**Kick-off: mobile robot with a roller deck for 300 kg**

Our warehouse customers still move heavy crates between fixed conveyors by pallet truck. They want an autonomous mobile robot with a powered roller conveyor on top. It parks side-on to a station, takes a load, drives off and hands the load over from either side. We plan 150 a year.

**Loads and stations**
- Flat-bottomed crates up to 300 kg, 400 to 640 mm long in the direction they roll and up to 530 mm wide.
- The stations' roller tops are 608 mm above the floor. Ours must match, and run at 0.35 m/s or more.
- No crate may leave the deck on the move, nor if the rollers run on by mistake.

**Driving**
- At least 1 m/s laden, and 6 hours on a charge.
- At most 850 mm wide and 1,250 mm long over everything. It must turn on the spot within a 1,300 mm circle.
- Dry indoor concrete with dust, packaging scraps and sills up to 5 mm.
- Own mass at most 260 kg, for the mezzanines.

**People**
- Safety to ISO 3691-4, with a stop button at each end and a touch screen.
- It docks by itself to charge. Its charging contacts must be dead to the touch.
- If it dies in an aisle, one person must be able to push it clear, empty, without lifting gear.
- Battery and electronics must be reachable with the robot on its wheels.

We have a general machine builder's shop for sheet metal, welding, machining, printing, coating and assembly. Outside suppliers offer castings, mouldings, extrusions, forgings, gears, circuit boards and standard components.

## Design

## What the brief asks in numbers

I budget 200 kg for the robot, so it weighs 500 kg laden, or 4,905 N. Three cases size most of it:

- **A 5 mm sill, laden.** This needs grip as well as torque.
- **A runaway crate.** 300 kg at roller speed hits the closed end of the deck.
- **A short crate.** 400 mm must always lie on three rollers, so their pitch must stay under 133 mm.

## Turning inside 1,300 mm

The two drive wheels stand at mid-length. With them at one end, a body 1,080 long and 740 wide would sweep about 2.3 m. Even about its middle, a plain rectangle of that size sweeps √(740² + 1,080²) = 1,309 mm. The ends are therefore arcs of 558 mm radius with a flat in the middle.

## Main choices

| Question | Option | Result |
|---|---|---|
| Grip | Sprung drive wheels, 450 N each | Laden, a castor pair carries 2,000 N and needs 970 N to climb the sill; the wheels grip 0.6 × 900 = 540 N. Loses |
| | Springs of 1,130 N each | They push 2,260 N; the empty robot weighs 1,960 N and leaves its castors. Loses |
| | **Rockers** | Grip grows with the load |
| Rollers | A motor in each | Seven drivers to wire and cut off safely. Loses |
| | **One motor, chains from roller to roller** | One driver, one brake |
| Crate stop | Roller brake alone | A sensor fault sends the crate off the deck. Loses |
| | **Rising blade on each side** | A mechanical barrier |
| Scanners | Pods on the corners | They widen the turning circle. Loses |
| | **Two inside an all-round slot** | Stay inside the circle; posts and cable ducts hide a little |

## Rockers and wheel drives

Each rocker carries a drive wheel and a rear castor. Its pivot lies 130 mm behind the wheel and 220 mm ahead of the castor; the front castors are fixed to the chassis. Moments give 46% of the weight on the drive wheels and 27% on each castor pair. Laden, that is 1,130 N a wheel and 0.6 × 2,260 = 1,360 N of grip. A short crate against one blade brings the nearer wheel to about 1,500 N. A castor pair needs 640 N on the sill.

| Drive wheel, 160 mm | Needs | Has |
|---|---|---|
| Torque on a 5 mm sill | 1,500 N × 0.08 m × 0.35 = 42 N m | 72 N m peak |
| Cruising, 2% rolling drag | 98 N × 0.08 m / 2 = 4 N m | 24 N m rated |
| Speed | 1 m/s | 3,000 / 20 = 150 rpm, 1.26 m/s |

A 400 W servo motor drives through a 20:1 planetary gearbox rated at 120 N m. The wheel runs on its own two 6007 bearings, so the gearbox carries no wheel load.

One 35 mm ground pin through both chassis webs holds both rockers and keeps the wheels parallel. With the load centred, each pivot carries 1,790 N, which wheel and castor together bear 134 mm outside its web. Even without help from the sleeve, that is 240 N m / 4,210 mm³ = 57 MPa; a short crate against one blade adds about a third. The swing ends at 3.4° each way, 7.7 mm at the wheel.

For a dead robot, two M10 jack screws press the rear castors down and lift the braked wheels about 6 mm. A hex key reaches them through the rear lid.

## Roller deck

Seven 50 mm rollers stand at 107.95 mm pitch, which is what a 32-link loop of 08B chain gives on 15-tooth sprockets. Moving 300 kg takes 147 N of drag at 5%, and 90 N to accelerate at 0.3 m/s². That is 237 N × 0.025 m = 6 N m, against 12 N m rated. At 150 rpm the crate moves at 0.39 m/s.

The 15 mm axles stand still and the tubes turn on bearings. With the whole crate on one roller, an axle sees 52 N m / 329 mm³ = 157 MPa. The guides are 584 mm apart and flare by 10° at both ends.

Between the rollers and the rear guide is a gap of 24 mm, and the chains start 22 mm behind the guide's face. They run only while the robot is docked, but that is when someone may reach in to steady a crate. A 2 mm sheet therefore hangs from the rear guide, between rollers and chains. Its slots let it down over the rollers and follow their upper halves with 2 mm to spare. Alone, it would leave a hole 54 mm wide and 16.5 mm high under each roller, with the chains just behind. A strip that is welded to the tray therefore stands in front of the slots and follows the rollers' lower halves as closely, which leaves no way for a finger.

## Catching a runaway crate

The crate brings ½ × 300 × 0.39² = 23 J. The blade is a 6 mm spring plate that gives about 10 mm and peaks near 4,500 N. A 10 mm plate would be 4.6 times as stiff and put about 9,700 N into its stand. The worst stress, about 670 MPa beside the plate's window, calls for wear steel.

Four bronze blocks guide each blade. A self-locking 500 N cylinder lifts it 50 mm through rubber grommets, so its rod takes no side load. The blade stands 29 mm above the rollers when up and 21 mm below when down.

## A slot for the scanners

The upper body stands on four 40 mm posts, which leave a 66 mm slot round the robot. A safety scanner looks out at each end. Scanners and stop buttons act through a safety relay that removes drive torque and brake current, with no software of the controller in between. The brakes give 2 × 1.3 × 20 / 0.08 = 650 N and stop 500 kg from 1.26 m/s in about 0.6 m. The distance run before the brakes bite comes on top and must be worked out from the response times before release. The protective field reaches 1.2 m.

## Pieces and processes at 150 a year

This volume doesn't repay moulds or press tools, so most shapes stay flat, folded, rolled one way or turned.

| Pieces | Material | Process and what it asks |
|---|---|---|
| Chassis, upper frame, deck frame | S235 | Laser, fold, saw, weld; critical holes made after welding |
| Rocker arms | S355, 12 mm | Laser; seat bored and threads cut in one set-up |
| Carriers, hubs, pivot sleeves | 6061-T6 | Turned |
| Wheel shafts | C45 | Turned, keyway broached |
| Skirts, bands, hood walls | DC01, 1.5 mm | Laser, rolled; welded rims hold the shape |
| Side panels, hatches, chain guard | DC01 | Laser, folded; guard welded under the rear guide |
| Lids, side covers, electrical plates, roller tray and its strip | 5052 | Laser; lids' edges routed, side covers and tray folded, strip welded to the tray |
| Top plate | 6061-T6, 8 mm | Laser, tapped |
| Roller tubes and housings | S235 | Bored, turned, pressed together |
| Twin sprockets | 16MnCr5 | Turned, milled, hardened, ground |
| Stop blades; guide blocks | 450 HB steel; phosphor bronze | Laser; milled |
| Dust caps, cable ducts; charging block | Acetal | Turned; milled |
| Low sensor's holder | PA12 | Printed |

Motors, gearboxes, bearings, castors, tyres, chains, cylinders, battery, sensors and most electronics are bought.

## Power and cables

The pack holds 51.2 V × 23 Ah = 1,178 Wh. Diodes and a contactor keep the sunk charging pads dead. Power and wheel-motor leads rise through one duct, sensor and data leads through another. Each wheel motor has a slack loop for the rocker, and the hoods' leads hang in loops so that a hood can be lifted before it is unplugged.

Swapped leads on the two stop cylinders would lower the wrong blade. On the I/O board the right lead therefore has a 2-way plug and the left one a 5-way plug. The cylinders themselves are alike, but there the length decides: the right lead is about 240 mm long, and the left cylinder is 430 mm from that lead's place on the board. Each stop is still tried singly after wiring.

## Building and reaching it

1. Weld and coat the frames, then fit the pivot pin, rockers and castors.
2. Fit the battery, scanners, skirts and lids.
3. Add the top plate, electrical plates, upper frame and stops.
4. Build the deck on the bench and lower it on, then the rear guide with its chain guard; covers go on last.

The battery slides out at the front once the skirt and the front clamp are off. Drivers and boards lie behind the side hatches.

## Check against the brief

| Target | Verdict |
|---|---|
| 300 kg; crate sizes | Sizes met by calculation: 584 mm between guides, 708 mm between blades, three rollers under 400 mm. For 300 kg, the axles' 157 MPa stays below C45's yield of about 340 MPa; stresses in the welded frames are still to be worked out |
| 608 mm; 0.35 m/s | Met: 608 mm, 0.39 m/s |
| No crate leaves the deck | Strike on the blade to be tested |
| 1 m/s | Met: 1.26 m/s |
| 6 hours | 1,178 / 170 W = 6.9 h with the pack run flat; the mean draw is an estimate, to be tested. 6 hours leave 13% for reserve and ageing; if that is too little, the pack must grow |
| 850 × 1,250 mm | Met: 746 × 1,114 mm over screw heads and buttons |
| 1,300 mm circle | Met: 1,162 mm over the rear stop button |
| 5 mm sill | Met by calculation; grip on dust to be tested |
| Dust and scraps | Tray under the rollers, capped and sealed bearings; to be tested |
| 260 kg | Parts add up to an estimated 226 kg without cables: inside the limit, over my 200 kg budget; to be weighed |
| ISO 3691-4 | Not met yet: the scanners' windows start 201 mm above the floor, so they miss the standard's 200 mm test cylinder lying down; scanners and slot must come lower. The rest is to be assessed; each post hides about 10° from the nearer scanner |
| Stop buttons, screen | Met: one button at each end, the screen in the front hood |
| Docking to charge; dead contacts | Provided for; to be tested |
| Pushed clear by one person | To be tested |
| Access on its wheels | Met for the battery; reach through the hatches to the units in the middle to be tested |

The extra 26 kg stays open until the robot is weighed: it raises wheel loads by 5%, and the sill then takes 44 N m of the 72 N m peak.

design.py (build123d, millimetres) builds the pieces and their assembly, and ends with product, the parts list, where each made piece names the folder of its shop programs. Its other words: bodies: what moves as one, the first standing still; joins: how the copies of a body hold; joints: a tree, each at 0 in the pose drawn; stops: copies that meet at the end of a range; couples: gears, screws, belts and cables; rolls: how it runs on the floor; cables: drawn only; order: each copy with the way it comes from, and how far; show: about six seconds of the product at work; along: threaded on before the wire is fixed; carries: the load of its use; yearly: how many are made in a year; spec: the ratings, loads, sizes and flows of such a product; drives: what moves each axis; tools: tool points with their payload. Part 1 of 4:

FILE: design.py
"""Warehouse AMR with a powered roller deck, 300 kg. It drives toward -Y; loads pass across it along X."""
import functools
import math

from build123d import *


# Plan: the turning circle, cut flat at both sides and both ends
HALF_W = 370
HALF_L = 540  # the rear end mirrors the front
TURN_R = 558
BLEND_R, BLEND_ANGLE = 125, 17  # from the end flat into the turning circle
CORNER_R, CORNER_ANGLE = 15, 40.5  # from the turning circle into the side; a short flat parts each arc from the next
SKIN = 1.5
SEAM = 2
SEAM_Y = 310  # upright seams between end shells and side panels
SHELL_Y, PANEL_Y = SEAM_Y + SEAM / 2, SEAM_Y - SEAM / 2
BASE_SEAM_Y = 342  # the base parts at the posts, so that lids and skirts come off under the body
SKIRT_Y, COVER_Y = BASE_SEAM_Y + SEAM / 2, BASE_SEAM_Y - SEAM / 2
HOOD_TOP_T, COVER_PLAY = 2, 1.5  # the covers' holes are this much over their screws, for the welded frames

# Heights
CLEARANCE = 25
BASE_TOP = 194
LID_T, LID_EDGE_R = 5, 4
SLOT_TOP, TOP_PLATE_T = 260, 8
BAND_Z, BAND_TOP = SLOT_TOP + TOP_PLATE_T, 472
HOOD_Z, HOOD_TOP = BAND_TOP + SEAM, 665
SIDE_PANEL_TOP = 590
SKIRT_H = BASE_TOP - LID_T - CLEARANCE

# Shell rims and fixings
RIM_T, RIM_W, RIM_END = 3, 22, 364
LID_SCREWS = [(s * x, y) for x, y in ((125, -524), (357, -385)) for s in (-1, 1)]
FOOT_SCREWS = [(s * x, y) for x, y in ((135, -501), (333, -405)) for s in (-1, 1)]
HOOD_PINS = [(s * 80, -527) for s in (-1, 1)]
PIN_STUB, PIN_COLLAR, PIN_NOSE, PIN_H = 6, 14, 8, 12
SHELL_SCREW_Y, PANEL_SCREW_Y = 325, 292
BAND_SCREW_Z, HOOD_SCREW_Z, HATCH_SCREW_Z, PANEL_SCREW_Z = (450,), (495, 610), (295, 450), (495, 570)
RETURN_W, RETURN_Y = 18, (75, 272)  # returns that stiffen the side panels and close the gap to the outer rollers
VENT_L, VENT_W, VENT_PITCH, VENT_ROWS, VENT_Y, VENT_Z = 100, 5, 12, 6, 175, 360

# Console: a slope for the screen between two folded wings
SLOPE_Z, SLOPE_RUN, SLOPE_HALF, WING_ANGLE = 513, 176, 138, 32
SLOPE_ANGLE = math.degrees(math.atan2(HOOD_TOP - SLOPE_Z, SLOPE_RUN))
SLOPE_L = math.hypot(HOOD_TOP - SLOPE_Z, SLOPE_RUN)
BEZEL_W, BEZEL_H, BEZEL_T, SCREEN_UP = 250, 210, 4, 115
GASKET_T, GASKET_FREE, GASKET_W = 2, 3, 6  # foam, squeezed by a third
DISPLAY_W, DISPLAY_H = 177, 133
SCREEN_W, SCREEN_H, SCREEN_DEPTH = 228, 186, 26  # the case behind the bezel
SCREEN_SCREW_X, SCREEN_SCREW_Y, CLAMP_T, CLAMP_W = 104, 55, 2, 24
ESTOP_OUT, ESTOP_UP, ESTOP_HOLE, ESTOP_HEAD, ESTOP_RISE, ESTOP_TRAVEL = 55, 122, 22.3, 40, 31, 4
KEYWAY_W, KEYWAY_OVER = 3.2, 24.1  # the notch of a 22.3 hole, IEC 60947-5-1
REAR_X, REAR_BUTTON_Z, ANTENNA_Z, ANTENNA_HOLE = 88, 615, 530, 12.5  # rear panel
FAN_Z, FAN_SIZE, FAN_T, FAN_PITCH = 570, 80, 25, 71.5

# Fittings of the base
BUTTON_Z, BUTTON_HOLE, BUTTON_TRAVEL = 92, 22.2, 3
LIDAR_Y, LIDAR_HOLE, LIDAR_HEAD, LIDAR_TOP = 462, 96, 70, 252
LIDAR_Z, LIDAR_BODY, LIDAR_BODY_H, LIDAR_PITCH, LIDAR_PLATE_T = 152, 66, 34, 48, 4
LEVEL_SCREWS = [(-42, 28), (42, 28), (0, -44)]
SLIT_ANGLE, SLIT_L, SLIT_W, SLIT_Z = 29.5, 106, 3, 100
SLIT_SCREW_ANGLE, SLIT_SCREW_Z = 8.7, (102, 142)
HOLDER_BACK, HOLDER_Z, HOLDER_H, HOLDER_HALF = 536, 92, 58, 92
LOW_SENSOR_L, LOW_SENSOR_H, LOW_SENSOR_T, LOW_SENSOR_PITCH = 116, 14, 10, 132
CHARGE_Z, CHARGE_W, CHARGE_H, CHARGE_T, CHARGE_SCREWS, CHARGE_SINK = 82, 130, 70, 20, (114, 50), 5
PAD_L, PAD_W, PAD_T, PAD_SUNK, PAD_PITCH, PAD_SCREWS, PAD_SLEEVE = 90, 20, 8, 11, 32, 60, 8  # the pads lie under the block's face, where nothing flat bridges them
SERVICE_X, SERVICE_WINDOW = 90, (228, 76)  # isolator and charging socket stand beside the block, in one window of the skirt
SERVICE_T, SERVICE_FROM, SERVICE_FACE, SERVICE_HALF, SERVICE_FOOT = 4, 400, 536, 118, 38  # their bracket on the chassis

# Chassis
FLOOR_T, FLOOR_INSET = 4, 3
FLOOR_TOP = CLEARANCE + FLOOR_T
WEB_X, WEB_T, WEB_END, WEB_TAIL, WEB_SHOULDER, WEB_TAB, WEB_TAB_Y = 152, 5, 410, 470, 280, 40, 150
PORTAL_HALF, PORTAL_TOP, NOTCH_X, NOTCH_HALF = 50, 134, 164, 80  # room for the drives
OUTRIGGER_Y, OUTRIGGER_T, OUTRIGGER_H, OUTRIGGER_LIP = 220, 5, 102, 142
COVER_SCREW_Y, SKIRT_SCREW_Y, COVER_SCREW_PITCH = 325, 353, 70
COVER_LUG_Y, COVER_LUG_TOP = (314, 362), 124
CASTOR_X, CASTOR_Y, CASTOR_H, CASTOR_D, CASTOR_W, CASTOR_TRAIL, CASTOR_ROOM = 250, 350, 128, 100, 40, 35, 93
CASTOR_PLATE, CASTOR_HOLES = (100, 85, 5), (80, 60)
BEAM_T, BEAM_W, BEAM_HALF, TONGUE_HALF, TONGUE_END = 8, 110, 303, 52, 514
BEAM_TOP = CASTOR_H + BEAM_T
TUBE, POST_X, POST_Y, PAD_BLOCK_T = 40, 250, 365, 10
SLOT_POST_WALL, POST_WALL, BEAM_WALL = 4, 3, 2
BRIDGE_H, BRIDGE_WALL, BRIDGE_HALF, BRIDGE_TOP = 30, 3, 312, 188  # carries the rear posts over the rockers
BRIDGE_Z = BRIDGE_TOP - BRIDGE_H
SLOT_POST_L, REAR_POST_L = (SLOT_TOP - PAD_BLOCK_T - z for z in (BEAM_TOP, BRIDGE_TOP))

# Wheel drive; lengths along the axle count from the gearbox's face
WHEEL_D, WHEEL_W, TRACK, RIM_D, HUB_WEB, HUB_LIP, HUB_PILOT, HUB_PCD = 160, 50, 630, 130, 10, 3, 40, 60
AXLE_Z = WHEEL_D / 2
COVER_SCREW_Z = [AXLE_Z + s * COVER_SCREW_PITCH / 2 for s in (1, -1)]
ARM_X, ARM_T, ARM_L, ARM_HALF, ARM_NECK, ARM_SWING = 268, 12, 130, 54, 38, 3.4
FACE_X = ARM_X - ARM_T / 2
HUB_Z = TRACK / 2 - WHEEL_W / 2 - FACE_X
RATIO = 20
GEAR_PILOT, GEAR_PCD, GEAR_FLANGE, GEAR_FLANGE_T, GEAR_L, GEAR_SHAFT, GEAR_SHAFT_L = 80, 100, 90, 10, 95, 20, 40
KEY_W, KEY_L, KEY_Z, KEY_FLOOR, KEY_TOP = 6, 28, 23, 6.5, 12.8  # DIN 6885 on a 20 mm shaft
MOTOR_SIZE, MOTOR_PILOT, MOTOR_PCD, MOTOR_SHAFT, MOTOR_SHAFT_L, MOTOR_FLANGE_T = 60, 50, 70, 14, 30, 8  # 60 mm servo flange
WHEEL_STATOR_L, DECK_STATOR_L, BRAKE_L, ENCODER_L = 85, 60, 35, 28
WHEEL_BEARING = (35, 62, 14)  # 6007
BEARING_Z, SEAL_D, SEAL_W, SEAL_Z = (11, 33), 45, 8, 48
CARRIER_Z, CARRIER_FLANGE, CARRIER_FLANGE_T, CARRIER_PCD, CARRIER_D = 6, 108, 10, 96, 76
SHAFT_FLANGE, SHAFT_FLANGE_T, SHAFT_RELIEF, SHAFT_RELIEF_Z = 78, 10, 28, 44

PIVOT_D, BUSH_D, BUSH_L, BUSH_FLANGE_T, BOSS_D, BOSS_L, SHIM_T = 35, 41, 25, 3, 55, 60, 1
CLIP_X = ARM_X + BOSS_L / 2 + BUSH_FLANGE_T + 0.1 + SHIM_T
SLEEVE_D, SLEEVE_FLANGE, SLEEVE_FLANGE_T, SLEEVE_PCD, SLEEVE_SCREW_Z = 52, 80, 8, 66, 55
SLEEVE_L = ARM_X - BOSS_L / 2 - BUSH_FLANGE_T - 0.1 - WEB_X - WEB_T
CASTOR_PAD, FINGER_W, FINGER_PLAY = (100, 90, 10), 30, 6  # the pad's finger ends the rocker's swing in a window of the web
CASTOR_PAD_Y, CASTOR_PAD_TOP = CASTOR_Y - CASTOR_PAD[1] / 2, CASTOR_H + CASTOR_PAD[2]
JACK_X, JACK_L, JACK_TIP, JACK_SLEEVE, JACK_KEY_HOLE, JACK_SWING = 290, 40, 153, 20, 14, 1.5  # screwed down, the jacks lift the braked wheels 6 mm, and a dead robot rolls on its castors

# Battery and the electrics of the base
BATTERY_W, BATTERY_L, BATTERY_H, BATTERY_Y = 280, 410, 88, -271
TRAY_T, TRAY_SIDE, HOLD_T, HOLD_W, HOLD_FOOT, HOLD_SCREW_X = 1.5, 25, 2, 230, 26, 100
BATTERY_Z = FLOOR_TOP + TRAY_T
HOLD_SCREW_Y = BATTERY_L / 2 + 17
SPEAKER_AT, SPEAKER_SIZE, SPEAKER_PITCH, SPEAKER_H = (-280, -150), 66, 53, 28
DUCT_Y, DUCT_D, DUCT_BORE, DUCT_FLANGE, DUCT_FLANGE_T, DUCT_PCD, DUCT_Z = 45, 60, 52, 88, 5, 75, 190  # one duct for power and one for signals

# Upper frame, and the two electrical plates behind its hatches
FOOT_SIZE, FOOT_T, FOOT_PITCH, HEAD_L, HEAD_W, HEAD_PITCH, HEAD_SCREW_Y = 90, 8, 64, 90, 60, 66, 392
RAIL_Z, FRAME_BEAM, LONG_BEAM, FRAME_BEAM_Z = 512, 30, 40, 475
FRAME_BEAM_TOP = FRAME_BEAM_Z + FRAME_BEAM / 2
POST_Z = BAND_Z + FOOT_T
POST_L = RAIL_Z - FOOT_T - POST_Z
LONG_BEAM_L, CROSS_BEAM_L = 2 * POST_Y - TUBE, 2 * POST_X - TUBE
BRACKET_T, BRACKET_Z, BRACKET_KNEE, BRACKET_TOP, BRACKET_Y = 4, 282, 498, 630, 276
PANEL, PANEL_T, PANEL_SCREWS, SPACER_H, CONTROL_Y, POWER_Y = (400, 248), 4, (380, 228), 8, 216, -216
PANEL_Z = BAND_Z + SPACER_H + PANEL_T
BOARD_L, BOARD_W, BOARD_T, BOARD_AT, STANDOFF_L = 140, 90, 1.6, (-110, 145), 12
BOARD_SCREWS = [(x, s * y) for x, y in ((-65, 40), (0, 24), (65, 40)) for s in (-1, 1)]
BOARD_Z = PANEL_Z - PANEL_T + STANDOFF_L
BOARD_PLUGS = {"supply": (-48, 34), "right stop": (-28, 34), "left stop": (-8, 34), "fan": (8, 34), "bus": (22, 34), "base": (45, 34), "interlock": (-38, 22),
               **{name: (16 * (k - 3), -36) for k, name in enumerate(("right up", "right down", "right eye", "middle eye", "left eye", "left up", "left down"))}}
DIN_AT, DIN_L, DIN_W, DIN_H, DIN_SCREWS = (95, 140), 200, 35, 7.5, 184  # EN 60715 rail
PLUG_D, PLUG_H, BEND = 11, 8, 3.3  # cables bend at so many diameters

# Bought electrical units: length, width, height, places, and the sockets on top of each
UNITS = {
    "Main fuse": (66, 30, 34, [(290, -150, FLOOR_TOP)], {"in": (22, 0), "out": (-22, 0)}),
    "Junction box": (100, 36, 18, [(0, -336, BEAM_TOP)], {"gyro": (-40, 0), "button": (-24, 0), "speaker": (-8, 0), "wake": (8, 0), "trunk": (24, 0), "sensor": (40, 0)}),
    "Gyro": (44, 44, 18, [(-120, -350, BEAM_TOP)], {"bus": (0, 0)}),
    "Distribution block": (44, 116, 40, [(170, POWER_Y, PANEL_Z)], {name: (12 if k % 2 else -12, 45 - 18 * (k // 2)) for k, name in enumerate(
        ("in", "minus", "socket", "return", "charge", "conveyor", "switched", "converter", "chopper", "left", "drives", "right"))}),
    "Contactor": (40, 42, 52, [(114, POWER_Y + y, PANEL_Z) for y in (-80, 0, 80)], {"in": (11, -8), "out": (-11, -8), "coil": (0, 12)}),
    "Charge diode": (44, 80, 34, [(58, POWER_Y + 60, PANEL_Z)], {"pad": (-12, 28), "socket": (12, 28), "live": (-12, 0), "pad out": (12, 0), "socket out": (12, -28)}),
    "Precharge resistor": (30, 50, 16, [(58, POWER_Y - 60, PANEL_Z)], {"in": (0, -16), "out": (0, 16)}),
    "Brake chopper": (50, 150, 60, [(0, POWER_Y, PANEL_Z)], {"bus": (0, -55)}),
    "Converter": (40, 150, 66, [(-58, POWER_Y, PANEL_Z)], {"out": (0, 50), "in": (0, -55)}),
    "Wheel driver": (34, 140, 70, [(x, POWER_Y, PANEL_Z) for x in (-114, -168)], {name: (0, 55 - 22 * k) for k, name in enumerate(("motor", "feedback", "safety", "bus in", "bus out", "supply"))}),
    "Controller": (170, 110, 45, [(-95, 262, PANEL_Z)], {name: (18 * (k - 4), -40) for k, name in enumerate(
        ("screen", "wheels", "board", "battery", "front lidar", "rear lidar", "safety", "supply", "conveyor"))} | {"radio": (72, 0)}),
    "Conveyor driver": (120, 70, 36, [(105, 232, PANEL_Z)], {"bus": (-45, -20), "supply": (0, -20), "safety": (45, -20), "motor": (-20, 20), "feedback": (20, 20)}),
    "Wi-Fi client": (100, 56, 26, [(105, 302, PANEL_Z)], {"net": (-35, -12), "right": (-10, 0), "left": (35, -12)}),
}
BEAM_UNITS, CONTROL_UNITS = ("Junction box", "Gyro"), ("Controller", "Conveyor driver", "Wi-Fi client")
POWER_UNITS = ("Distribution block", "Contactor", "Charge diode", "Precharge resistor", "Brake chopper", "Converter", "Wheel driver")
EAR, EAR_T = 14, 2  # mounting ears of the units
RAIL_UNITS = {
    "Terminal row": (56, 56, 44, (40, DIN_AT[1]), {"in": (-18, -18), "board": (-18, 0), "controller": (0, 18), "relay": (18, 0)}),
    "Safety relay": (108, 96, 66, (126, DIN_AT[1]), {name: (21 * (k % 5 - 2), 34 * (k // 5 - 1)) for k, name in enumerate(
        ("right drive", "left drive", "charger", "first coil", "second coil", "interlock", "front scanner", "rear scanner", "supply", "front stop", "state", "reset", "rear stop", "deck drive"))}),
}

# Nylon P-clips on the long runs: the cable's diameter, its x, and the side that the screw is on
CLIP_W, CLIP_T, CLIP_REACH = 10, 1.2, 8
FLOOR_CLIP_Y, PLATE_CLIP_Y = 310, 390
FLOOR_CLIPS = {"fused": (8, 112, 1), "isolated": (8, 70, 1), "plus pad": (6, 30, 1), "minus pad": (6, -30, -1), "socket": (8, -90, -1)}
PLATE_CLIPS = {"right eye": (4, -185, 1), "middle eye": (4, 15, 1), "left eye": (4, 185, -1)}
FRONT_CLIPS = {"screen": (6, -70, 1), "front stop": (4, -120, 1)}  # the hoods' leads hang in loops from the cross beams
REAR_CLIPS = {"reset": (4, -175, 1), "right antenna": (4, -145, 1), "fan": (4, 45, 1), "left antenna": (4, REAR_X, 1), "rear stop": (4, 125, 1)}
CLIPS = {name: (d, side, (x, y, z)) for row, y, z in ((FLOOR_CLIPS, FLOOR_CLIP_Y, FLOOR_TOP), (PLATE_CLIPS, PLATE_CLIP_Y, BAND_Z), (FRONT_CLIPS, -POST_Y, FRAME_BEAM_TOP), (REAR_CLIPS, POST_Y, FRAME_BEAM_TOP))
         for name, (d, x, side) in row.items()}

# Roller deck
CHAIN_PITCH, CHAIN_ROLLER, CHAIN_PIN, CHAIN_H, CHAIN_WAIST = 12.7, 8.51, 4.45, 11.81, 9.4  # ISO 606, 08B-1
CHAIN_INSIDE, CHAIN_INNER, CHAIN_PLATE, CHAIN_OVER = 7.75, 11.3, 1.55, 17
TEETH, TOOTH_W, SPROCKET_D, TOOTH_EASE, ROOT_R = 15, 7.2, 66.2, 1.65, 0.8
PITCH_R = CHAIN_PITCH / 2 / math.sin(math.pi / TEETH)
LOOP_LINKS = 32
ROLLERS, ROLLER_D, ROLLER_WALL, ROLLER_Z = 7, 50, 2, 583
ROLLER_PITCH = (LOOP_LINKS - TEETH) / 2 * CHAIN_PITCH
ROLLER_X = [(k - ROLLERS // 2) * ROLLER_PITCH for k in range(ROLLERS)]
ROW_Y = (322, 342)  # the chains run only while the robot is docked, behind a guard that hangs from the rear guide
ROLLER_FRONT, ROLLER_END, TUBE_FROM, TUBE_TO, COLLAR_L, NECK_D, ROLLER_BORE = -323, 349, -311, 304, 7, 46, 25
TUBE_SEAT, SPIGOT_D, SPIGOT_L = 46.4, 46.46, 12  # the ends are pressed into the bored tube
TWIN_SPIGOT_L = 35  # the sprocket's bearing overhangs the tube; both ends of the tube are bored for this length, so it fits either way round
AXLE_D, AXLE_TAP, ROLLER_BEARING, DUST_CAP_D, DUST_CAP_BORE, DUST_CAP_L = 15, 16, (15, 32, 9), 38, 14.87, 5.5  # 6002
AXLE_SHIM, AXLE_PIN, AXLE_PIN_L = 1.5, 4, 26  # an axle is short by a shim that is picked at fitting; its cross pin locates the roller and gives a spanner a hold
END_FLOAT = 0.5  # of a roller between its dust caps, each way
RAIL_Y, RAIL_T, RAIL_HALF, RAIL_TOP, RAIL_LIP = 355, 4, 362, 632, 25
RAIL_FOOT, RAIL_FOOT_HALF, RAIL_LIP_HALF = 48, 300, 342  # the hood's rim passes foot and lip
SCREEN_NOTCH_HALF, NOTCH_Y = 130, 360  # room for the screen's case in the rail's lip and the guide's foot
MEMBER_W, MEMBER_H, MEMBER_WALL, MEMBER_TOP = 40, 20, 3, 540
MEMBER_X = [k * ROLLER_PITCH for k in (-1.5, 0.5, 1.5)]
DEBRIS_T, DEBRIS_HALF, DEBRIS_LIP, DEBRIS_SCREW_Y = 1.5, 362, 14, (-260, 140)
DRIVE_LINKS = 48
DRIVE_X = (ROLLER_X[2] + ROLLER_X[3]) / 2
DRIVE_Z = ROLLER_Z - math.sqrt((((DRIVE_LINKS - TEETH) * CHAIN_PITCH - ROLLER_PITCH) / 2) ** 2 - (ROLLER_PITCH / 2) ** 2)
DRIVE_Y, HANGER_T, HANGER_DROP, MOTOR_PLATE, MOTOR_PLATE_SCREWS, CHAIN_TAKE_UP = 287, 6, 68, (170, 110, 6), (140, 70), 6
SPROCKET_HUB, SPROCKET_L = 45, 28
GUIDE_Y, GUIDE_T, GUIDE_BREAK, GUIDE_FLARE = 292, 3, 263, 10
GUIDE_H = HOOD_TOP - HOOD_TOP_T - 1 - RAIL_TOP
GUARD_Y, GUARD_T, GUARD_BREAK, GUARD_GAP, GUARD_H = 306, 2, 336, 2, 87  # the chain guard's ends bend back behind the guide's flares, so that no crate catches on them
GUIDE_SCREW_Y, GUIDE_SCREW_X, GUIDE_END_SCREW_X = 371, (-240, -195, -150, 150, 195, 240), (285, 312)
EYE_X, EYE_Z, EYE_W, EYE_H = 335, 651, 34, 12
EYE_DEPTH, EYE_PITCH, EYE_BODY_H, EYE_SET_BACK = 20, 24, 22, 8

# Load stops, drawn raised
BLADE_X, BLADE_T, BLADE_HALF, BLADE_TOP = 360, 6, 70, 637
STOP_X, STOP_STROKE, BLADE_WINDOW, BLADE_WINDOW_Z = 322, 50, (84, 80), 415  # the blade is a spring plate of wear steel, and slides in four grooved blocks
GUIDE_BLOCK, GUIDE_BLOCK_Z, GUIDE_BLOCK_LIP, GUIDE_BLOCK_SCREWS, GROOVE_PLAY = (40, 30, 20), (360, 520), 10, [(-20, -8), (-20, 8)], 0.8
CROWN_R = 60  # the grooves' flanks are crowned: a struck blade rocks on them, between a block's two screws
STAND_X, STAND_T, STAND_BEND, STAND_TOE, STAND_FLANGE, STAND_HALF, STAND_FOOT_HALF, STAND_TOP, STAND_SCREW = 285, 5, 8, 343, 349, 85, 68, 537, (315, 50)
LUG_SCREW_Y, LUG_L, LUG_H, WIDE_HOLE = 62, 150, 30, 10.5  # the stand's holes are wide, for the welded frame
LUG_T = STAND_X - POST_X - LONG_BEAM / 2
ACTUATOR_SHUT, ACTUATOR_OFFSET, ACTUATOR_CASE, ACTUATOR_FOOT, ACTUATOR_PITCH = 190, 38, 38, 8, 56
ACTUATOR_Z = BAND_Z + STAND_T
ROD_Z = ACTUATOR_Z + ACTUATOR_SHUT + STOP_STROKE
GROMMET_D, GROMMET_WAIST, GROMMET_T = 24, 16, 4  # the link floats on the cylinder's rod, which takes no side load
LINK_T, LINK_W, LINK_FOOT, LINK_SCREW_Y, LINK_SCREW_Z, FLAG_X, FLAG_Z = 4, 36, 485, 10, 496, 296, 462
SWITCH_Z, SWITCH_L, SWITCH_GAP = (508, 419), 45, 1  # the link's flag covers one switch when the stop is up and the other when it is down

# Standard screws: clearance hole, and head diameter, head height and key of ISO 4762 and ISO 7380
CLEAR = {3: 3.4, 4: 4.5, 5: 5.5, 6: 6.6, 8: 9, 10: 11}
CAP_HEAD = {3: (5.5, 3, 2.5), 4: (7, 4, 3), 5: (8.5, 5, 4), 6: (10, 6, 5), 8: (13, 8, 6), 10: (16, 10, 8)}
BUTTON_HEAD = {3: (5.7, 1.65, 2), 4: (7.6, 2.2, 2.5), 5: (9.5, 2.75, 3), 8: (14, 4.4, 5)}

UP, DOWN, FRONT, BACK, LEFT, RIGHT = (0, 0, 1), (0, 0, -1), (0, -1, 0), (0, 1, 0), (1, 0, 0), (-1, 0, 0)  # left and right are the robot's
ON_FLOOR = (Align.CENTER, Align.CENTER, Align.MIN)
HANGING = (Align.CENTER, Align.CENTER, Align.MAX)
SIDES = (1, -1)


def sin(degrees):
    return math.sin(math.radians(degrees))


def cos(degrees):
    return math.cos(math.radians(degrees))


def tan(degrees):
    return math.tan(math.radians(degrees))


def grid(dx, dy, x=0, y=0):
    """The four corners of a rectangle about (x, y)."""
    return [(x + i * dx / 2, y + j * dy / 2) for i in (-1, 1) for j in (-1, 1)]


def circle_of(diameter, count, start=0):
    return [(diameter / 2 * cos(start + 360 * k / count), diameter / 2 * sin(start + 360 * k / count)) for k in range(count)]


def at(x, y, z, axis=UP, across=None):
    """A place whose z lies along axis and whose x lies along across."""
    return Plane((x, y, z), across or (BACK if axis in (LEFT, RIGHT) else LEFT), axis).location


def outline(*corners):
    """A flat face through corners (x, y), or (x, y, r) where one is rounded."""
    points, ends = [Vector(*c[:2]) for c in corners], []
    for k, corner in enumerate(corners):
        here, radius = points[k], corner[2] if len(corner) > 2 else 0
        a, b = (points[k - 1] - here).normalized(), (points[(k + 1) % len(points)] - here).normalized()
        half = a.get_angle(b) / 2
        ends.append((here + a * radius / tan(half), here + (a + b).normalized() * (radius / sin(half) - radius), here + b * radius / tan(half)) if radius else (here,))
    arcs = [Edge.make_three_point_arc(*end) for end in ends if len(end) == 3]
    lines = [Edge.make_line(p[-1], q[0]) for p, q in zip(ends, ends[1:] + ends[:1]) if (p[-1] - q[0]).length > 1e-6]
    face = Face(Wire(lines + arcs))
    return face if face.normal_at().Z > 0 else -face


def folded(t, r, *path):
    """The section of a sheet, t thick, that lies to the left of path and is bent to the inside radius r."""
    points = [Vector(*p) for p in path]
    lefts = [Vector(0, 0, 1).cross((b - a).normalized()) for a, b in zip(points, points[1:])]
    near, far = [], []
    for point, a, b in zip(points, lefts[:1] + lefts, lefts + lefts[-1:]):
        turn = a.cross(b).Z
        radii = (0, 0) if abs(turn) < 1e-9 else (r + t, r) if turn > 0 else (r, r + t)
        other = point + (a + b) * (t / (1 + a.dot(b)))
        near.append((point.X, point.Y, radii[0]))
        far.append((other.X, other.Y, radii[1]))
    return outline(*near, *far[::-1])


def front_end(inset, end):
    """The front of the plan, inset from the skin, from y = -end on one side round to the other."""
    r, w, l = TURN_R - inset, HALF_W - inset, HALF_L - inset
    middle, reach = (BLEND_ANGLE + CORNER_ANGLE) / 2, r / cos((CORNER_ANGLE - BLEND_ANGLE) / 2)
    half = [((r - l * cos(BLEND_ANGLE)) / sin(BLEND_ANGLE), -l, BLEND_R - inset), (reach * sin(middle), -reach * cos(middle), r if inset < CORNER_R else 0.94 * r),
            (w, (w * sin(CORNER_ANGLE) - r) / cos(CORNER_ANGLE), max(CORNER_R - inset, 4)), (w, -end, 0)]
    return [(-x, y, radius) for x, y, radius in half[::-1]] + half


def whole_plan(inset):
    front = front_end(inset, 0)[1:-1]
    return outline(*front, *[(-x, -y, r) for x, y, r in front])


def shell_section(end=SHELL_Y):
    return outline(*front_end(0, end), *front_end(SKIN, end)[::-1])


def rim_section():
    return outline(*front_end(SKIN, RIM_END), *front_end(SKIN + RIM_W, RIM_END)[::-1])


def skin_at(x):
    """The point of the front skin at x, and the angle that its normal makes with -Y."""
    flat = front_end(0, 0)[4][0] - BLEND_R * tan(BLEND_ANGLE / 2)
    if x <= flat + BLEND_R * sin(BLEND_ANGLE):
        angle = math.degrees(math.asin(max(x - flat, 0) / BLEND_R))
        return Vector(x, -HALF_L + BLEND_R * (1 - cos(angle))), angle
    angle = math.degrees(math.asin(x / TURN_R))
    return Vector(x, -TURN_R * cos(angle)), angle


def holes(d, points, z=0):
    """Through holes along z, in the part or sketch that is being built."""
    with Locations(*[(x, y, z) for x, y in points]):
        Hole(d / 2, 2 * HALF_L)


def side_holes(d, points):
    """Through holes along x, at (y, z)."""
    with Locations(*[at(0, y, z, LEFT) for y, z in points]):
        Hole(d / 2, 2 * HALF_L)


def end_holes(d, points):
    """Through holes along y, at (x, z)."""
    with Locations(*[at(x, 0, z, FRONT) for x, z in points]):
        Hole(d / 2, 2 * HALF_L)


def keyed_holes(*places):
    """Holes through a sheet for 22 mm controls, notched against turning."""
    with BuildSketch(*[Plane(place) for place in places]) as cut:
        Circle(ESTOP_HOLE / 2)
        Rectangle(KEYWAY_W, KEYWAY_OVER - ESTOP_HOLE / 2, align=(Align.CENTER, Align.MIN))
    extrude(cut.sketch, 2 * SKIN, both=True, mode=Mode.SUBTRACT)


def clip_screws(row):
    return [(x + side * (d / 2 + CLIP_REACH), y) for d, side, (x, y, _) in map(CLIPS.get, row)]


CONSOLE = Plane((0, -HALF_L, SLOPE_Z), LEFT, (0, -sin(SLOPE_ANGLE), cos(SLOPE_ANGLE)))
WINGS = {s: Plane((s * SLOPE_HALF, 0, 0), (cos(WING_ANGLE), 0, s * sin(WING_ANGLE)), (-s * sin(WING_ANGLE), 0, cos(WING_ANGLE))) for s in SIDES}
SCOOP_X = [SLOPE_HALF + 1, 150, 165, 185, 205, 225, 245, 260, 275]


def wing_height(point):
    """How high the wing's face lies over a point of the plan."""
    return SLOPE_Z + (point.Y + HALF_L) * tan(SLOPE_ANGLE) + (abs(point.X) - SLOPE_HALF) * tan(WING_ANGLE) / cos(SLOPE_ANGLE)


def on_skin(angle, z, radius=TURN_R):
    """A place on the turning circle whose z points outward."""
    return Plane((radius * sin(angle), -radius * cos(angle), z), (cos(angle), sin(angle), 0), (sin(angle), -cos(angle), 0)).location


def guide_line(x):
    """How far the face of a guide stands from the deck's middle."""
    return GUIDE_Y + max(abs(x) - GUIDE_BREAK, 0) * tan(GUIDE_FLARE)


# ---------------------------------------------------------------- covers

def make_front_skirt():
    with BuildPart() as skirt:
        extrude(shell_section(SKIRT_Y), SKIRT_H, UP)
        side_holes(5 + COVER_PLAY, [(-SKIRT_SCREW_Y, z - CLEARANCE) for z in COVER_SCREW_Z])
        end_holes(BUTTON_HOLE, [(0, BUTTON_Z - CLEARANCE)])
        with BuildSketch(Plane(on_skin(SLIT_ANGLE, SLIT_Z - CLEARANCE))):
            SlotOverall(SLIT_L, SLIT_W)
        extrude(amount=10, both=True, mode=Mode.SUBTRACT)
        with Locations(*[on_skin(SLIT_ANGLE + s * SLIT_SCREW_ANGLE, z - CLEARANCE) for s in SIDES for z in SLIT_SCREW_Z]):
            Hole(CLEAR[3] / 2, 5)
    return skirt.part


def make_rear_skirt():
    with BuildPart() as skirt:
        extrude(shell_section(SKIRT_Y), SKIRT_H, UP)
        side_holes(5 + COVER_PLAY, [(-SKIRT_SCREW_Y, z - CLEARANCE) for z in COVER_SCREW_Z])
        with BuildSketch(Plane(at(0, -HALF_L, CHARGE_Z - CLEARANCE, FRONT))):  # the skirt carries no lead
            RectangleRounded(*SERVICE_WINDOW, 10)
        extrude(amount=5, both=True, mode=Mode.SUBTRACT)
    return skirt.part


def make_top_rim():
    with BuildPart() as rim:
        extrude(rim_section(), RIM_T, UP)
        holes(3, LID_SCREWS)
        holes(PIN_STUB + 0.2, HOOD_PINS)
    return rim.part


def make_foot_rim():
    with BuildPart() as rim:
        with BuildSketch():
            add(rim_section())
            for x, y in FOOT_SCREWS:  # lugs for the band's screws, which a driver reaches past the top rim
                with Locations(Location((x, y), math.copysign(90 if abs(x) < POST_X else 20, -x))):
                    with Locations((math.copysign(9, x), 0)):
                        SlotCenterToCenter(18, 17)
        extrude(amount=RIM_T)
        holes(CLEAR[5], FOOT_SCREWS)
        holes(PIN_NOSE + 0.5, HOOD_PINS)
    return rim.part


def lid_outline():
    return outline(*front_end(0, SKIRT_Y))


def make_base_lid():
    with BuildPart() as lid:
        extrude(lid_outline(), LID_T, UP)
        fillet([e for e in lid.edges().group_by(Axis.Z)[-1] if e.center().Y < -SKIRT_Y - 1], LID_EDGE_R)
        holes(LIDAR_HOLE, [(0, -LIDAR_Y)])
        holes(3.6, LID_SCREWS)
        with BuildSketch():  # open notches: the lid lifts over the lidar and slides off the posts
            with Locations(*[(s * POST_X, TUBE / 2 - POST_Y) for s in SIDES]):
                RectangleRounded(TUBE + 4, 2 * TUBE + 4, 3)
        extrude(amount=LID_T, mode=Mode.SUBTRACT)
    return lid.part


def make_rear_lid():
    with BuildPart() as lid:
        add(make_base_lid())
        holes(JACK_KEY_HOLE, [(s * JACK_X, -POST_Y) for s in SIDES])
    return lid.part


def make_base_side_cover():
    with BuildPart() as cover:
        with BuildSketch(Plane.XZ):
            add(folded(SKIN, LID_EDGE_R - SKIN, (HALF_W, CLEARANCE), (HALF_W, BASE_TOP), (SEAM / 2, BASE_TOP)))
        extrude(amount=COVER_Y, both=True)
        holes(DUCT_D + 4, [(0, s * DUCT_Y) for s in SIDES])
        side_holes(5 + COVER_PLAY, grid(2 * COVER_SCREW_Y, COVER_SCREW_PITCH, 0, AXLE_Z))
    return cover.part


def duct_screws():
    return [(s * x, s * (y + DUCT_Y)) for s in SIDES for x, y in circle_of(DUCT_PCD, 3, 90)]


def panel_screws():
    return grid(*PANEL_SCREWS, 0, POWER_Y) + grid(*PANEL_SCREWS, 0, CONTROL_Y)


def make_top_plate():
    with BuildPart() as plate:
        extrude(whole_plan(0), TOP_PLATE_T, UP)
        holes(CLEAR[10], grid(2 * POST_X, 2 * POST_Y))
        holes(8, [p for x, y in grid(2 * POST_X, 2 * POST_Y) for p in grid(FOOT_PITCH, FOOT_PITCH, x, y)] + grid(2 * STAND_SCREW[0], 2 * STAND_SCREW[1]))
        holes(5, [(x, s * y) for x, y in FOOT_SCREWS for s in SIDES])
        holes(DUCT_D + 0.5, [(0, s * DUCT_Y) for s in SIDES])
        holes(4, duct_screws() + panel_screws() + clip_screws(PLATE_CLIPS))
    return plate.part


def make_band():
    with BuildPart() as band:
        extrude(shell_section(), BAND_TOP - BAND_Z, UP)
        side_holes(4 + COVER_PLAY, [(-SHELL_SCREW_Y, z - BAND_Z) for z in BAND_SCREW_Z])
    return band.part


HOOD_PIN_PROFILE = [(0, -RIM_T), (PIN_STUB / 2 - 0.4, -RIM_T), (PIN_STUB / 2, 0.4 - RIM_T), (PIN_STUB / 2, 0), (PIN_COLLAR / 2, 0), (PIN_COLLAR / 2, SEAM),
                    (PIN_NOSE / 2, SEAM), (PIN_NOSE / 2, PIN_H - 4), (PIN_NOSE / 2 - 2, PIN_H), (0, PIN_H)]


def turned(profile, mode=Mode.ADD):
    """Revolves a half section (r, z) about z, in the part that is being built."""
    revolve(Plane.XZ * outline(*profile), Axis.Z, mode=mode)


def make_hood_pin():
    with BuildPart() as pin:
        turned(HOOD_PIN_PROFILE)
    return pin.part


def scoop(side):
    """What the console takes from the front wall on one side, with edges square to the sheet."""
    sections = []
    for x in [0, SLOPE_HALF - 14, *SCOOP_X]:
        point, angle = skin_at(x)
        z = max(wing_height(point) - 1.5 * SKIN, SLOPE_Z - 0.85) - HOOD_Z
        ends = [Vector(side * (point.X + d * sin(angle)), point.Y - d * cos(angle)) for d in (-5, 5)]
        sections.append(Wire.make_polygon([ends[0] + (0, 0, z), ends[1] + (0, 0, z), ends[1] + (0, 0, HOOD_TOP), ends[0] + (0, 0, HOOD_TOP)]))
    return Solid.make_loft(sections, ruled=True)


def make_front_hood_wall():
    with BuildPart() as wall:
        extrude(shell_section(), HOOD_TOP - HOOD_Z, UP)
        for side in SIDES:
            add(scoop(side), mode=Mode.SUBTRACT)
        side_holes(4 + COVER_PLAY, [(-SHELL_SCREW_Y, z - HOOD_Z) for z in HOOD_SCREW_Z])
    return wall.part


def make_rear_hood_wall():
    with BuildPart() as wall:
        extrude(shell_section(), HOOD_TOP - HOOD_Z, UP)
        side_holes(4 + COVER_PLAY, [(-SHELL_SCREW_Y, z - HOOD_Z) for z in HOOD_SCREW_Z])
        keyed_holes(*[at(s * REAR_X, -HALF_L, REAR_BUTTON_Z - HOOD_Z, FRONT) for s in SIDES])
        end_holes(ANTENNA_HOLE, [(s * REAR_X, ANTENNA_Z - HOOD_Z) for s in SIDES])
        end_holes(CLEAR[4], grid(FAN_PITCH, FAN_PITCH, 0, FAN_Z - HOOD_Z))
        with BuildSketch(Plane(at(0, -HALF_L, FAN_Z - HOOD_Z, FRONT))):  # fan grille
            for row in range(-4, 5):
                with Locations((0, 8 * row)):
                    SlotOverall(2 * round(math.sqrt(38 ** 2 - (8 * row) ** 2)), VENT_W)
        extrude(amount=5, both=True, mode=Mode.SUBTRACT)
    return wall.part


def hood_top_outline():
    return outline(*front_end(SKIN, guide_line(HALF_W)), (GUIDE_BREAK, -GUIDE_Y), (-GUIDE_BREAK, -GUIDE_Y))


def make_front_hood_top():
    root = SLOPE_RUN - HALF_L + 1
    along = tan(WING_ANGLE) / sin(SLOPE_ANGLE)  # the wings' top edges run forward by this for each millimetre outward
    with BuildPart() as top:
        with BuildSketch():
            add(hood_top_outline())
            half = [(SLOPE_HALF + 0.7, root), (SLOPE_HALF + 0.7 + 200, root - 200 * along)]
            add(outline(*half, *[(-x, y) for x, y in half[::-1]]), mode=Mode.SUBTRACT)
        extrude(amount=HOOD_TOP_T)
    return top.part


def make_rear_hood_top():
    with BuildPart() as top:
        extrude(hood_top_outline(), HOOD_TOP_T, UP)
    return top.part


def make_console():
    reach = 170
    edge = []  # where a wing meets the wall: out from the fold, and up the slope
    for x in SCOOP_X:
        point = skin_at(x)[0]
        edge.append(((x - SLOPE_HALF) / cos(WING_ANGLE), CONSOLE.to_local_coords(point + (0, 0, wing_height(point))).Y))
    fall = sin(WING_ANGLE) / tan(SLOPE_ANGLE)
    with BuildPart() as console:
        with BuildSketch(Plane.XZ.offset(-0.5)):
            tip = (SLOPE_HALF + reach * cos(WING_ANGLE), reach * sin(WING_ANGLE))
            add(folded(SKIN, SKIN, tip, (SLOPE_HALF, 0), (-SLOPE_HALF, 0), (-tip[0], tip[1])))
        extrude(amount=0.5 - SLOPE_L)
        for s in SIDES:
            start = edge[0][0]
            with BuildSketch(WINGS[s]):
                add(outline((s * start, -5), *[(s * u, v) for u, v in edge], (s * (reach + 5), edge[-1][1]), (s * (reach + 5), -5)))
                add(outline((s * start, SLOPE_L + 5), (s * start, SLOPE_L - start * fall), (s * (reach + 5), SLOPE_L - (reach + 5) * fall), (s * (reach + 5), SLOPE_L + 5)))
            extrude(amount=2 * SKIN, both=True, mode=Mode.SUBTRACT)
        with BuildSketch():
            with Locations((0, SCREEN_UP)):
                RectangleRounded(SCREEN_W + 1, SCREEN_H + 1, 2)
        extrude(amount=-SKIN, mode=Mode.SUBTRACT)
        keyed_holes(WINGS[-1].location * Pos(-ESTOP_OUT, ESTOP_UP))
    return console.part


def side_sheet(height):
    """A side panel on x = 0, with returns that stiffen its lower and upper edges."""
    Box(SKIN, 2 * PANEL_Y, height, align=(Align.MAX, Align.CENTER, Align.MIN))
    for z in (0, height):
        inward = 1 if z == 0 else -1
        path = [(-RETURN_W, z), (0, z), (0, z + inward * 6)][::inward]
        for y0, y1 in (RETURN_Y, (-RETURN_Y[1], -RETURN_Y[0])):
            with Locations((0, (y0 + y1) / 2, z)):  # reliefs at both ends of the bend
                Box(2 * SKIN, y1 - y0 + 4, 9, mode=Mode.SUBTRACT)
            extrude(Plane.XZ.offset(-y0) * folded(SKIN, SKIN, *path), y1 - y0, BACK)


def make_service_hatch():
    with BuildPart() as hatch:
        side_sheet(BAND_TOP - BAND_Z)
        side_holes(4 + COVER_PLAY, [(s * PANEL_SCREW_Y, z - BAND_Z) for s in SIDES for z in HATCH_SCREW_Z])
        with BuildSketch(Plane.YZ):  # air inlets
            with Locations((0, VENT_Z - BAND_Z)):
                with GridLocations(2 * VENT_Y, VENT_PITCH, 2, VENT_ROWS):
                    SlotOverall(VENT_L, VENT_W)
        extrude(amount=-SKIN, mode=Mode.SUBTRACT)
    return hatch.part


def make_side_panel():
    with BuildPart() as panel:
        side_sheet(SIDE_PANEL_TOP - HOOD_Z)
        side_holes(4 + COVER_PLAY, [(s * PANEL_SCREW_Y, z - HOOD_Z) for s in SIDES for z in PANEL_SCREW_Z])
    return panel.part


def eye_screws(x):
    """An eye stands back from where the guide's face is at the outer edge of its window."""
    return [(x + s * EYE_PITCH / 2, guide_line(abs(x) + EYE_W / 2) + EYE_SET_BACK + EYE_DEPTH / 2 + 2) for s in SIDES]


def make_guide():
    with BuildPart() as guide:
        with BuildSketch(Plane.YZ):
            add(folded(GUIDE_T, GUIDE_T, (GUIDE_Y, GUIDE_H), (GUIDE_Y, 0), (RAIL_Y + RAIL_LIP, 0)))
        extrude(amount=GUIDE_BREAK - 0.5, both=True)
        with Locations((0, GUIDE_Y, EYE_Z - RAIL_TOP)):
            Box(EYE_W, 3 * GUIDE_T, EYE_H, mode=Mode.SUBTRACT)
        with BuildSketch():
            with Locations((0, RAIL_Y + RAIL_LIP)):
                RectangleRounded(2 * SCREEN_NOTCH_HALF, 2 * (RAIL_Y + RAIL_LIP - NOTCH_Y), 5)
        extrude(amount=GUIDE_T, mode=Mode.SUBTRACT)
        holes(CLEAR[4], [(x, GUIDE_SCREW_Y) for x in GUIDE_SCREW_X])
        holes(3, eye_screws(0))
    return guide.part


def guide_end(side):
    """A flared end of a guide, at +x or -x."""
    length = (HALF_W - SKIN - 2 - GUIDE_BREAK) / cos(GUIDE_FLARE)
    flare = Plane((GUIDE_BREAK + 1, GUIDE_Y, 0), (-sin(GUIDE_FLARE), cos(GUIDE_FLARE), 0), (cos(GUIDE_FLARE), sin(GUIDE_FLARE), 0))
    with BuildPart() as guide:
        with BuildSketch(flare):
            add(folded(GUIDE_T, GUIDE_T, (0, GUIDE_H), (0, 0), (RAIL_Y + RAIL_LIP - GUIDE_Y + 10, 0)))
        extrude(amount=length)
        with BuildSketch():  # the foot is trimmed to the rail and to its neighbour
            add(outline((0, RAIL_Y + RAIL_LIP), (RAIL_LIP_HALF, RAIL_Y + RAIL_LIP), (RAIL_LIP_HALF, NOTCH_Y, 5), (HALF_W, NOTCH_Y), (HALF_W, HALF_L), (0, HALF_L)))
            add(outline((0, GUIDE_Y + 2 * GUIDE_T + 1), (GUIDE_BREAK, GUIDE_Y + 2 * GUIDE_T + 1), (GUIDE_BREAK, HALF_L), (0, HALF_L)))
        extrude(amount=GUIDE_T, mode=Mode.SUBTRACT)
        with Locations(Location((EYE_X, guide_line(EYE_X), EYE_Z - RAIL_TOP), GUIDE_FLARE)):
            Box(EYE_W, 3 * GUIDE_T, EYE_H, mode=Mode.SUBTRACT)
        holes(CLEAR[4], [(x, GUIDE_SCREW_Y) for x in GUIDE_END_SCREW_X])
        holes(3, eye_screws(EYE_X))
        if side < 0:
            mirror(about=Plane.YZ, mode=Mode.REPLACE)
    return guide.part


def make_guide_end_left():
    return guide_end(1)


def make_guide_end_right():
    return guide_end(-1)


def make_chain_guard():
    """Hangs from the rear guide between rollers and chains; its slots let it down over the rollers."""
    end_y = GUARD_Y + (RAIL_HALF - GUARD_BREAK) * tan(GUIDE_FLARE)
    with BuildPart() as guard:
        extrude(folded(GUARD_T, GUARD_T, (-RAIL_HALF, end_y), (-GUARD_BREAK, GUARD_Y), (GUARD_BREAK, GUARD_Y), (RAIL_HALF, end_y)), GUARD_H, DOWN)
        with BuildSketch(Plane.XZ):
            with Locations(*[(x, ROLLER_Z - RAIL_TOP - GUARD_H) for x in ROLLER_X]):
                SlotCenterToCenter(2 * GUARD_H, ROLLER_D + 2 * GUARD_GAP, rotation=90)
            with Locations(*[(s * RAIL_HALF, -GUARD_H) for s in SIDES]):  # room for the debris tray's lips
                Rectangle(8, 2 * (GUARD_H + MEMBER_TOP + DEBRIS_LIP + 2 - RAIL_TOP))
        extrude(amount=HALF_L, both=True, mode=Mode.SUBTRACT)
    return guard.part


# ---------------------------------------------------------------- chassis

def speaker_screws():
    return grid(SPEAKER_PITCH, SPEAKER_PITCH, *SPEAKER_AT)


def make_floor_plate():
    with BuildPart() as plate:
        with BuildSketch():
            add(whole_plan(FLOOR_INSET))
            with GridLocations(2 * CASTOR_X, 2 * CASTOR_Y, 2, 2):
                Circle(CASTOR_ROOM, mode=Mode.SUBTRACT)
            with GridLocations(2 * HALF_W, 0, 2, 1):
                RectangleRounded(2 * (HALF_W - NOTCH_X), 2 * NOTCH_HALF, 10, mode=Mode.SUBTRACT)
            with GridLocations(2 * WEB_X + WEB_T, 2 * WEB_TAB_Y, 2, 2):
                Rectangle(WEB_T + 0.3, WEB_TAB + 0.3, mode=Mode.SUBTRACT)
            with Locations(*[(s * (HALF_W - SKIN), sum(COVER_LUG_Y) / 2) for s in SIDES]):
                Rectangle(2 * OUTRIGGER_T + 0.3, COVER_LUG_Y[1] - COVER_LUG_Y[0] + 0.3, mode=Mode.SUBTRACT)
            with Locations((0, BATTERY_Y)):  # the tray closes this window
                RectangleRounded(BATTERY_W - 70, BATTERY_L - 60, 20, mode=Mode.SUBTRACT)
            with Locations(SPEAKER_AT):
                with GridLocations(0, 12, 1, 3):
                    SlotOverall(40, 6, mode=Mode.SUBTRACT)
        extrude(amount=FLOOR_T)
        holes(5, grid(2 * HOLD_SCREW_X, 2 * HOLD_SCREW_Y, 0, BATTERY_Y))
        holes(4, speaker_screws() + screws_of("Main fuse") + clip_screws(FLOOR_CLIPS))
    return plate.part


def swung(y, z, angle):
    """The height of a point of a rocker that has turned by angle, castor end up."""
    return AXLE_Z + (y - ARM_L) * sin(angle) + (z - AXLE_Z) * cos(angle)


def make_chassis_web():
    top, shelf, finger = BASE_TOP - SKIN, BEAM_TOP - SERVICE_T, CASTOR_PAD_Y + FINGER_W
    foot = [(PORTAL_HALF, PORTAL_TOP, 20), (PORTAL_HALF, FLOOR_TOP), (WEB_TAB_Y - WEB_TAB / 2, FLOOR_TOP), (WEB_TAB_Y - WEB_TAB / 2, CLEARANCE + 0.5), (WEB_TAB_Y + WEB_TAB / 2, CLEARANCE + 0.5),
            (WEB_TAB_Y + WEB_TAB / 2, FLOOR_TOP)]
    rear = [(WEB_TAIL, FLOOR_TOP), (WEB_TAIL, shelf), (SERVICE_FROM - 2, shelf), (POST_Y + TUBE / 2, BRIDGE_Z), (POST_Y - TUBE / 2, BRIDGE_Z), (POST_Y - TUBE / 2, BRIDGE_TOP - 6), (POST_Y - TUBE, top, 5)]
    front = [(30 - WEB_SHOULDER, top, 5), (-WEB_SHOULDER, CASTOR_H, 5), (-WEB_END, CASTOR_H), (-WEB_END, FLOOR_TOP)]
    low, high = swung(finger, CASTOR_H, -ARM_SWING), swung(finger, CASTOR_PAD_TOP, ARM_SWING)
    with BuildPart() as web:
        with BuildSketch():
            add(outline(*foot, *rear, *front, *[(-p[0], *p[1:]) for p in foot[::-1]]))
            with Locations((-PORTAL_HALF - 88, (FLOOR_TOP + top) / 2)):  # a hand reaches the battery's plugs through here
                RectangleRounded(116, 100, 20, mode=Mode.SUBTRACT)
            with Locations((85 - WEB_END, 74), (WEB_TAIL - 85, 74)):
                SlotOverall(110, 46, mode=Mode.SUBTRACT)
            with Locations((finger - FINGER_W / 2, (low + high) / 2)):
                RectangleRounded(FINGER_W + 2 * FINGER_PLAY, high - low, 2, mode=Mode.SUBTRACT)
        extrude(amount=WEB_T / 2, both=True)
        holes(PIVOT_D + 0.3, [(ARM_L, AXLE_Z)])
        holes(5, [(ARM_L + y, AXLE_Z + z) for y, z in circle_of(SLEEVE_PCD, 6)])
    return web.part

def make_outrigger():
    side = HALF_W - SKIN
    with BuildPart() as outrigger:
        extrude(folded(OUTRIGGER_T, OUTRIGGER_T, (WEB_X + WEB_T, OUTRIGGER_Y), (side, OUTRIGGER_Y), (side, OUTRIGGER_Y + OUTRIGGER_LIP)), OUTRIGGER_H / 2, UP, both=True)
        side_holes(5, [(y, z - AXLE_Z) for y in (COVER_SCREW_Y, SKIRT_SCREW_Y) for z in COVER_SCREW_Z])
        with BuildSketch(Plane(at(side, OUTRIGGER_Y + OUTRIGGER_LIP / 2, 0, LEFT))):
            RectangleRounded(OUTRIGGER_LIP - 50, 50, 12)
        extrude(amount=-OUTRIGGER_T, mode=Mode.SUBTRACT)
        with BuildSketch(Plane(at((WEB_X + side) / 2, OUTRIGGER_Y, 0, BACK))):
            RectangleRounded(150, 56, 20)
        extrude(amount=OUTRIGGER_T, mode=Mode.SUBTRACT)
    return outrigger.part


def make_cover_lug():
    """Stands in a notch of the floor plate; the rocker slides in over it."""
    near, far = COVER_LUG_Y
    with BuildPart() as lug:
        extrude(outline((near, CLEARANCE + 0.5), (far, CLEARANCE + 0.5), (far, COVER_LUG_TOP, 5), (near, COVER_LUG_TOP, 5)), OUTRIGGER_T / 2, UP, both=True)
        holes(5, [(y, z) for y in (COVER_SCREW_Y, SKIRT_SCREW_Y) for z in COVER_SCREW_Z])
    return lug.part


def unit_screws(name):
    """Where the screws of a unit's ears stand, about its middle."""
    length, width = UNITS[name][:2]
    if length > width:
        return [(s * (length + EAR) / 2, y) for s in SIDES for y in ((0,) if width < 60 else (width / 2 - 10, 10 - width / 2))]
    return [(0, s * (width + EAR) / 2) for s in SIDES]


def screws_of(*names):
    return [(x + dx, y + dy) for name in names for x, y, _ in UNITS[name][3] for dx, dy in unit_screws(name)]


def make_castor_beam():
    near, far = CASTOR_Y - BEAM_W / 2, CASTOR_Y + BEAM_W / 2
    half = [(WEB_X - 10, -near - 20, 10), (WEB_X - 5, -near), (BEAM_HALF, -near, 10), (BEAM_HALF, -far, 15), (WEB_X - 5, -far),
            (WEB_X - 10, 20 - far, 10), (TONGUE_HALF - 22, 20 - far, 15), (TONGUE_HALF, 10 - LIDAR_Y + LEVEL_SCREWS[0][1], 8), (TONGUE_HALF, -LIDAR_Y + 20, 10), (10, -TONGUE_END, 5)]
    with BuildPart() as beam:
        extrude(outline(*half, *[(-p[0], *p[1:]) for p in half[::-1]]), BEAM_T, UP)
        holes(8, [p for s in SIDES for p in grid(*CASTOR_HOLES, s * CASTOR_X, -CASTOR_Y)])
        holes(5, [(x, y - LIDAR_Y) for x, y in LEVEL_SCREWS])
        holes(4, screws_of(*BEAM_UNITS))
    return beam.part


def square_tube(w, h, wall, length):
    with BuildPart() as tube:
        with BuildSketch():
            RectangleRounded(w, h, 2 * wall)
            RectangleRounded(w - 2 * wall, h - 2 * wall, wall, mode=Mode.SUBTRACT)
        extrude(amount=length)
    return tube.part


def make_slot_post():
    return square_tube(TUBE, TUBE, SLOT_POST_WALL, SLOT_POST_L)


def make_rear_post():
    return square_tube(TUBE, TUBE, SLOT_POST_WALL, REAR_POST_L)


def make_bridge():
    with BuildPart() as bridge:
        add(square_tube(TUBE, BRIDGE_H, BRIDGE_WALL, 2 * BRIDGE_HALF))
        end_holes(JACK_SLEEVE, [(0, BRIDGE_HALF + s * JACK_X) for s in SIDES])
    return bridge.part


JACK_R = JACK_SLEEVE / 2 - 0.1
JACK_OUTSIDE = [(JACK_R - 1, 0), (JACK_R, 1), (JACK_R, BRIDGE_H - 1), (JACK_R - 1, BRIDGE_H)]


def make_jack_sleeve():
    with BuildPart() as sleeve:
        turned([(0, 0), *JACK_OUTSIDE, (0, BRIDGE_H)])
        Hole(10 / 2)
    return sleeve.part


def make_service_bracket():
    """Lies on the webs' tails. Its shelf carries the rear lidar, its face the charging block, the isolator and the socket."""
    wing = WEB_X + WEB_T + 6
    half = [(wing, SERVICE_FROM, 5), (wing, WEB_TAIL, 10), (SERVICE_HALF, WEB_TAIL + 40)]
    with BuildPart() as bracket:
        with BuildSketch(Plane.YZ):
            add(folded(SERVICE_T, SERVICE_T, (SERVICE_FACE, SERVICE_FOOT), (SERVICE_FACE, BEAM_TOP), (WEB_TAIL + 30, BEAM_TOP)))
        extrude(amount=SERVICE_HALF, both=True)
        with BuildSketch(Plane.XY.offset(BEAM_TOP)):
            add(outline(*half, *[(-p[0], *p[1:]) for p in half[::-1]]))
            with GridLocations(190, 0, 2, 1):
                with Locations((0, WEB_TAIL - 18)):
                    RectangleRounded(60, 60, 12, mode=Mode.SUBTRACT)
        extrude(amount=-SERVICE_T)
        with BuildSketch(Plane(at(0, SERVICE_FACE, CHARGE_Z, FRONT))):  # way to the pads' studs
            RectangleRounded(PAD_L, PAD_PITCH + PAD_W + 4, 5)
        extrude(amount=SERVICE_T, mode=Mode.SUBTRACT)
        keyed_holes(*[at(s * SERVICE_X, SERVICE_FACE - SERVICE_T / 2, CHARGE_Z, FRONT) for s in SIDES])
        end_holes(4, grid(*CHARGE_SCREWS, 0, CHARGE_Z))
        holes(5, [(-x, LIDAR_Y - y) for x, y in LEVEL_SCREWS])
    return bracket.part


def make_tapped_pad():
    with BuildPart() as pad:
        with BuildSketch():
            RectangleRounded(TUBE - 2, TUBE - 2, 7)
            Circle(10 / 2, mode=Mode.SUBTRACT)
        extrude(amount=PAD_BLOCK_T)
    return pad.part


# ---------------------------------------------------------------- wheel drives

def make_drive_arm():
    """The rocker, about the wheel's axle. Its tail clears the swivelling castor and runs on as a rib over the castor's pad."""
    tail, pad = CASTOR_PAD_Y, CASTOR_PAD_TOP - AXLE_Z
    with BuildPart() as arm:
        with BuildSketch():
            add(outline((-ARM_HALF, ARM_HALF, 15), (-ARM_HALF, -ARM_HALF, 15), (ARM_HALF, -ARM_HALF, 15), (ARM_HALF + 28, -ARM_NECK, 20), (ARM_L + 30, -ARM_NECK, 40), (tail, pad - 20, 4), (tail, pad),
                        (tail + 85, pad), (tail + 85, pad + 3), (tail + 36, pad + 6, 10), (tail, pad + 28, 30), (ARM_L, ARM_NECK, 60), (ARM_HALF, ARM_HALF, 30)))
        extrude(amount=ARM_T / 2, both=True)
        holes(GEAR_PILOT, [(0, 0)])
        holes(BOSS_D + 0.2, [(ARM_L, 0)])
        holes(6, circle_of(GEAR_PCD, 4, 45) + circle_of(CARRIER_PCD, 6))
    return arm.part


def sleeve(bore, outside, z0, z1, edge=0.5):
    """The half section of a plain sleeve with broken edges."""
    a, b = bore / 2, outside / 2
    return [(a + edge, z0), (b - edge, z0), (b, z0 + edge), (b, z1 - edge), (b - edge, z1), (a + edge, z1), (a, z1 - edge), (a, z0 + edge)]


def make_pivot_boss():
    with BuildPart() as boss:
        turned(sleeve(BUSH_D, BOSS_D, -BOSS_L / 2, BOSS_L / 2))
    return boss.part


def make_castor_pad():
    x, y, tip = CASTOR_PAD[0] / 2, CASTOR_PAD[1] / 2, WEB_X - 5 - CASTOR_X
    with BuildPart() as pad:
        extrude(outline((x, -y, 6), (x, y, 6), (-x, y, 6), (-x, 20, 10), (tip + 15, FINGER_W - y, 10), (tip, FINGER_W - y, 3), (tip, -y, 3)), CASTOR_PAD[2] / 2, UP, both=True)
        holes(8, grid(*CASTOR_HOLES))
    return pad.part


SLEEVE_R = PIVOT_D / 2 + 0.01  # H7
SLEEVE_OUTSIDE = [(SLEEVE_FLANGE / 2, 0), (SLEEVE_FLANGE / 2, SLEEVE_FLANGE_T), (SLEEVE_D / 2, SLEEVE_FLANGE_T), (SLEEVE_D / 2, SLEEVE_L - 1), (SLEEVE_D / 2 - 1, SLEEVE_L)]
SLEEVE_INSIDE = [(SLEEVE_R + 0.5, SLEEVE_L), (SLEEVE_R, SLEEVE_L - 0.5), (SLEEVE_R, 0.5), (SLEEVE_R + 0.5, 0)]


def make_pivot_sleeve():
    """Stands on a web and holds the pivot pin; its end is the rocker's thrust face."""
    with BuildPart() as sleeve:
        turned(SLEEVE_OUTSIDE + SLEEVE_INSIDE)
        holes(CLEAR[5], circle_of(SLEEVE_PCD, 6, 30))
        with Locations(at(SLEEVE_D / 2, 0, SLEEVE_SCREW_Z, LEFT)):
            Hole(6 / 2, SLEEVE_D / 2)
    return sleeve.part


PIN_R, PIN_END = PIVOT_D / 2 - 0.01, CLIP_X + 6  # one ground pin through both webs keeps the two wheels parallel
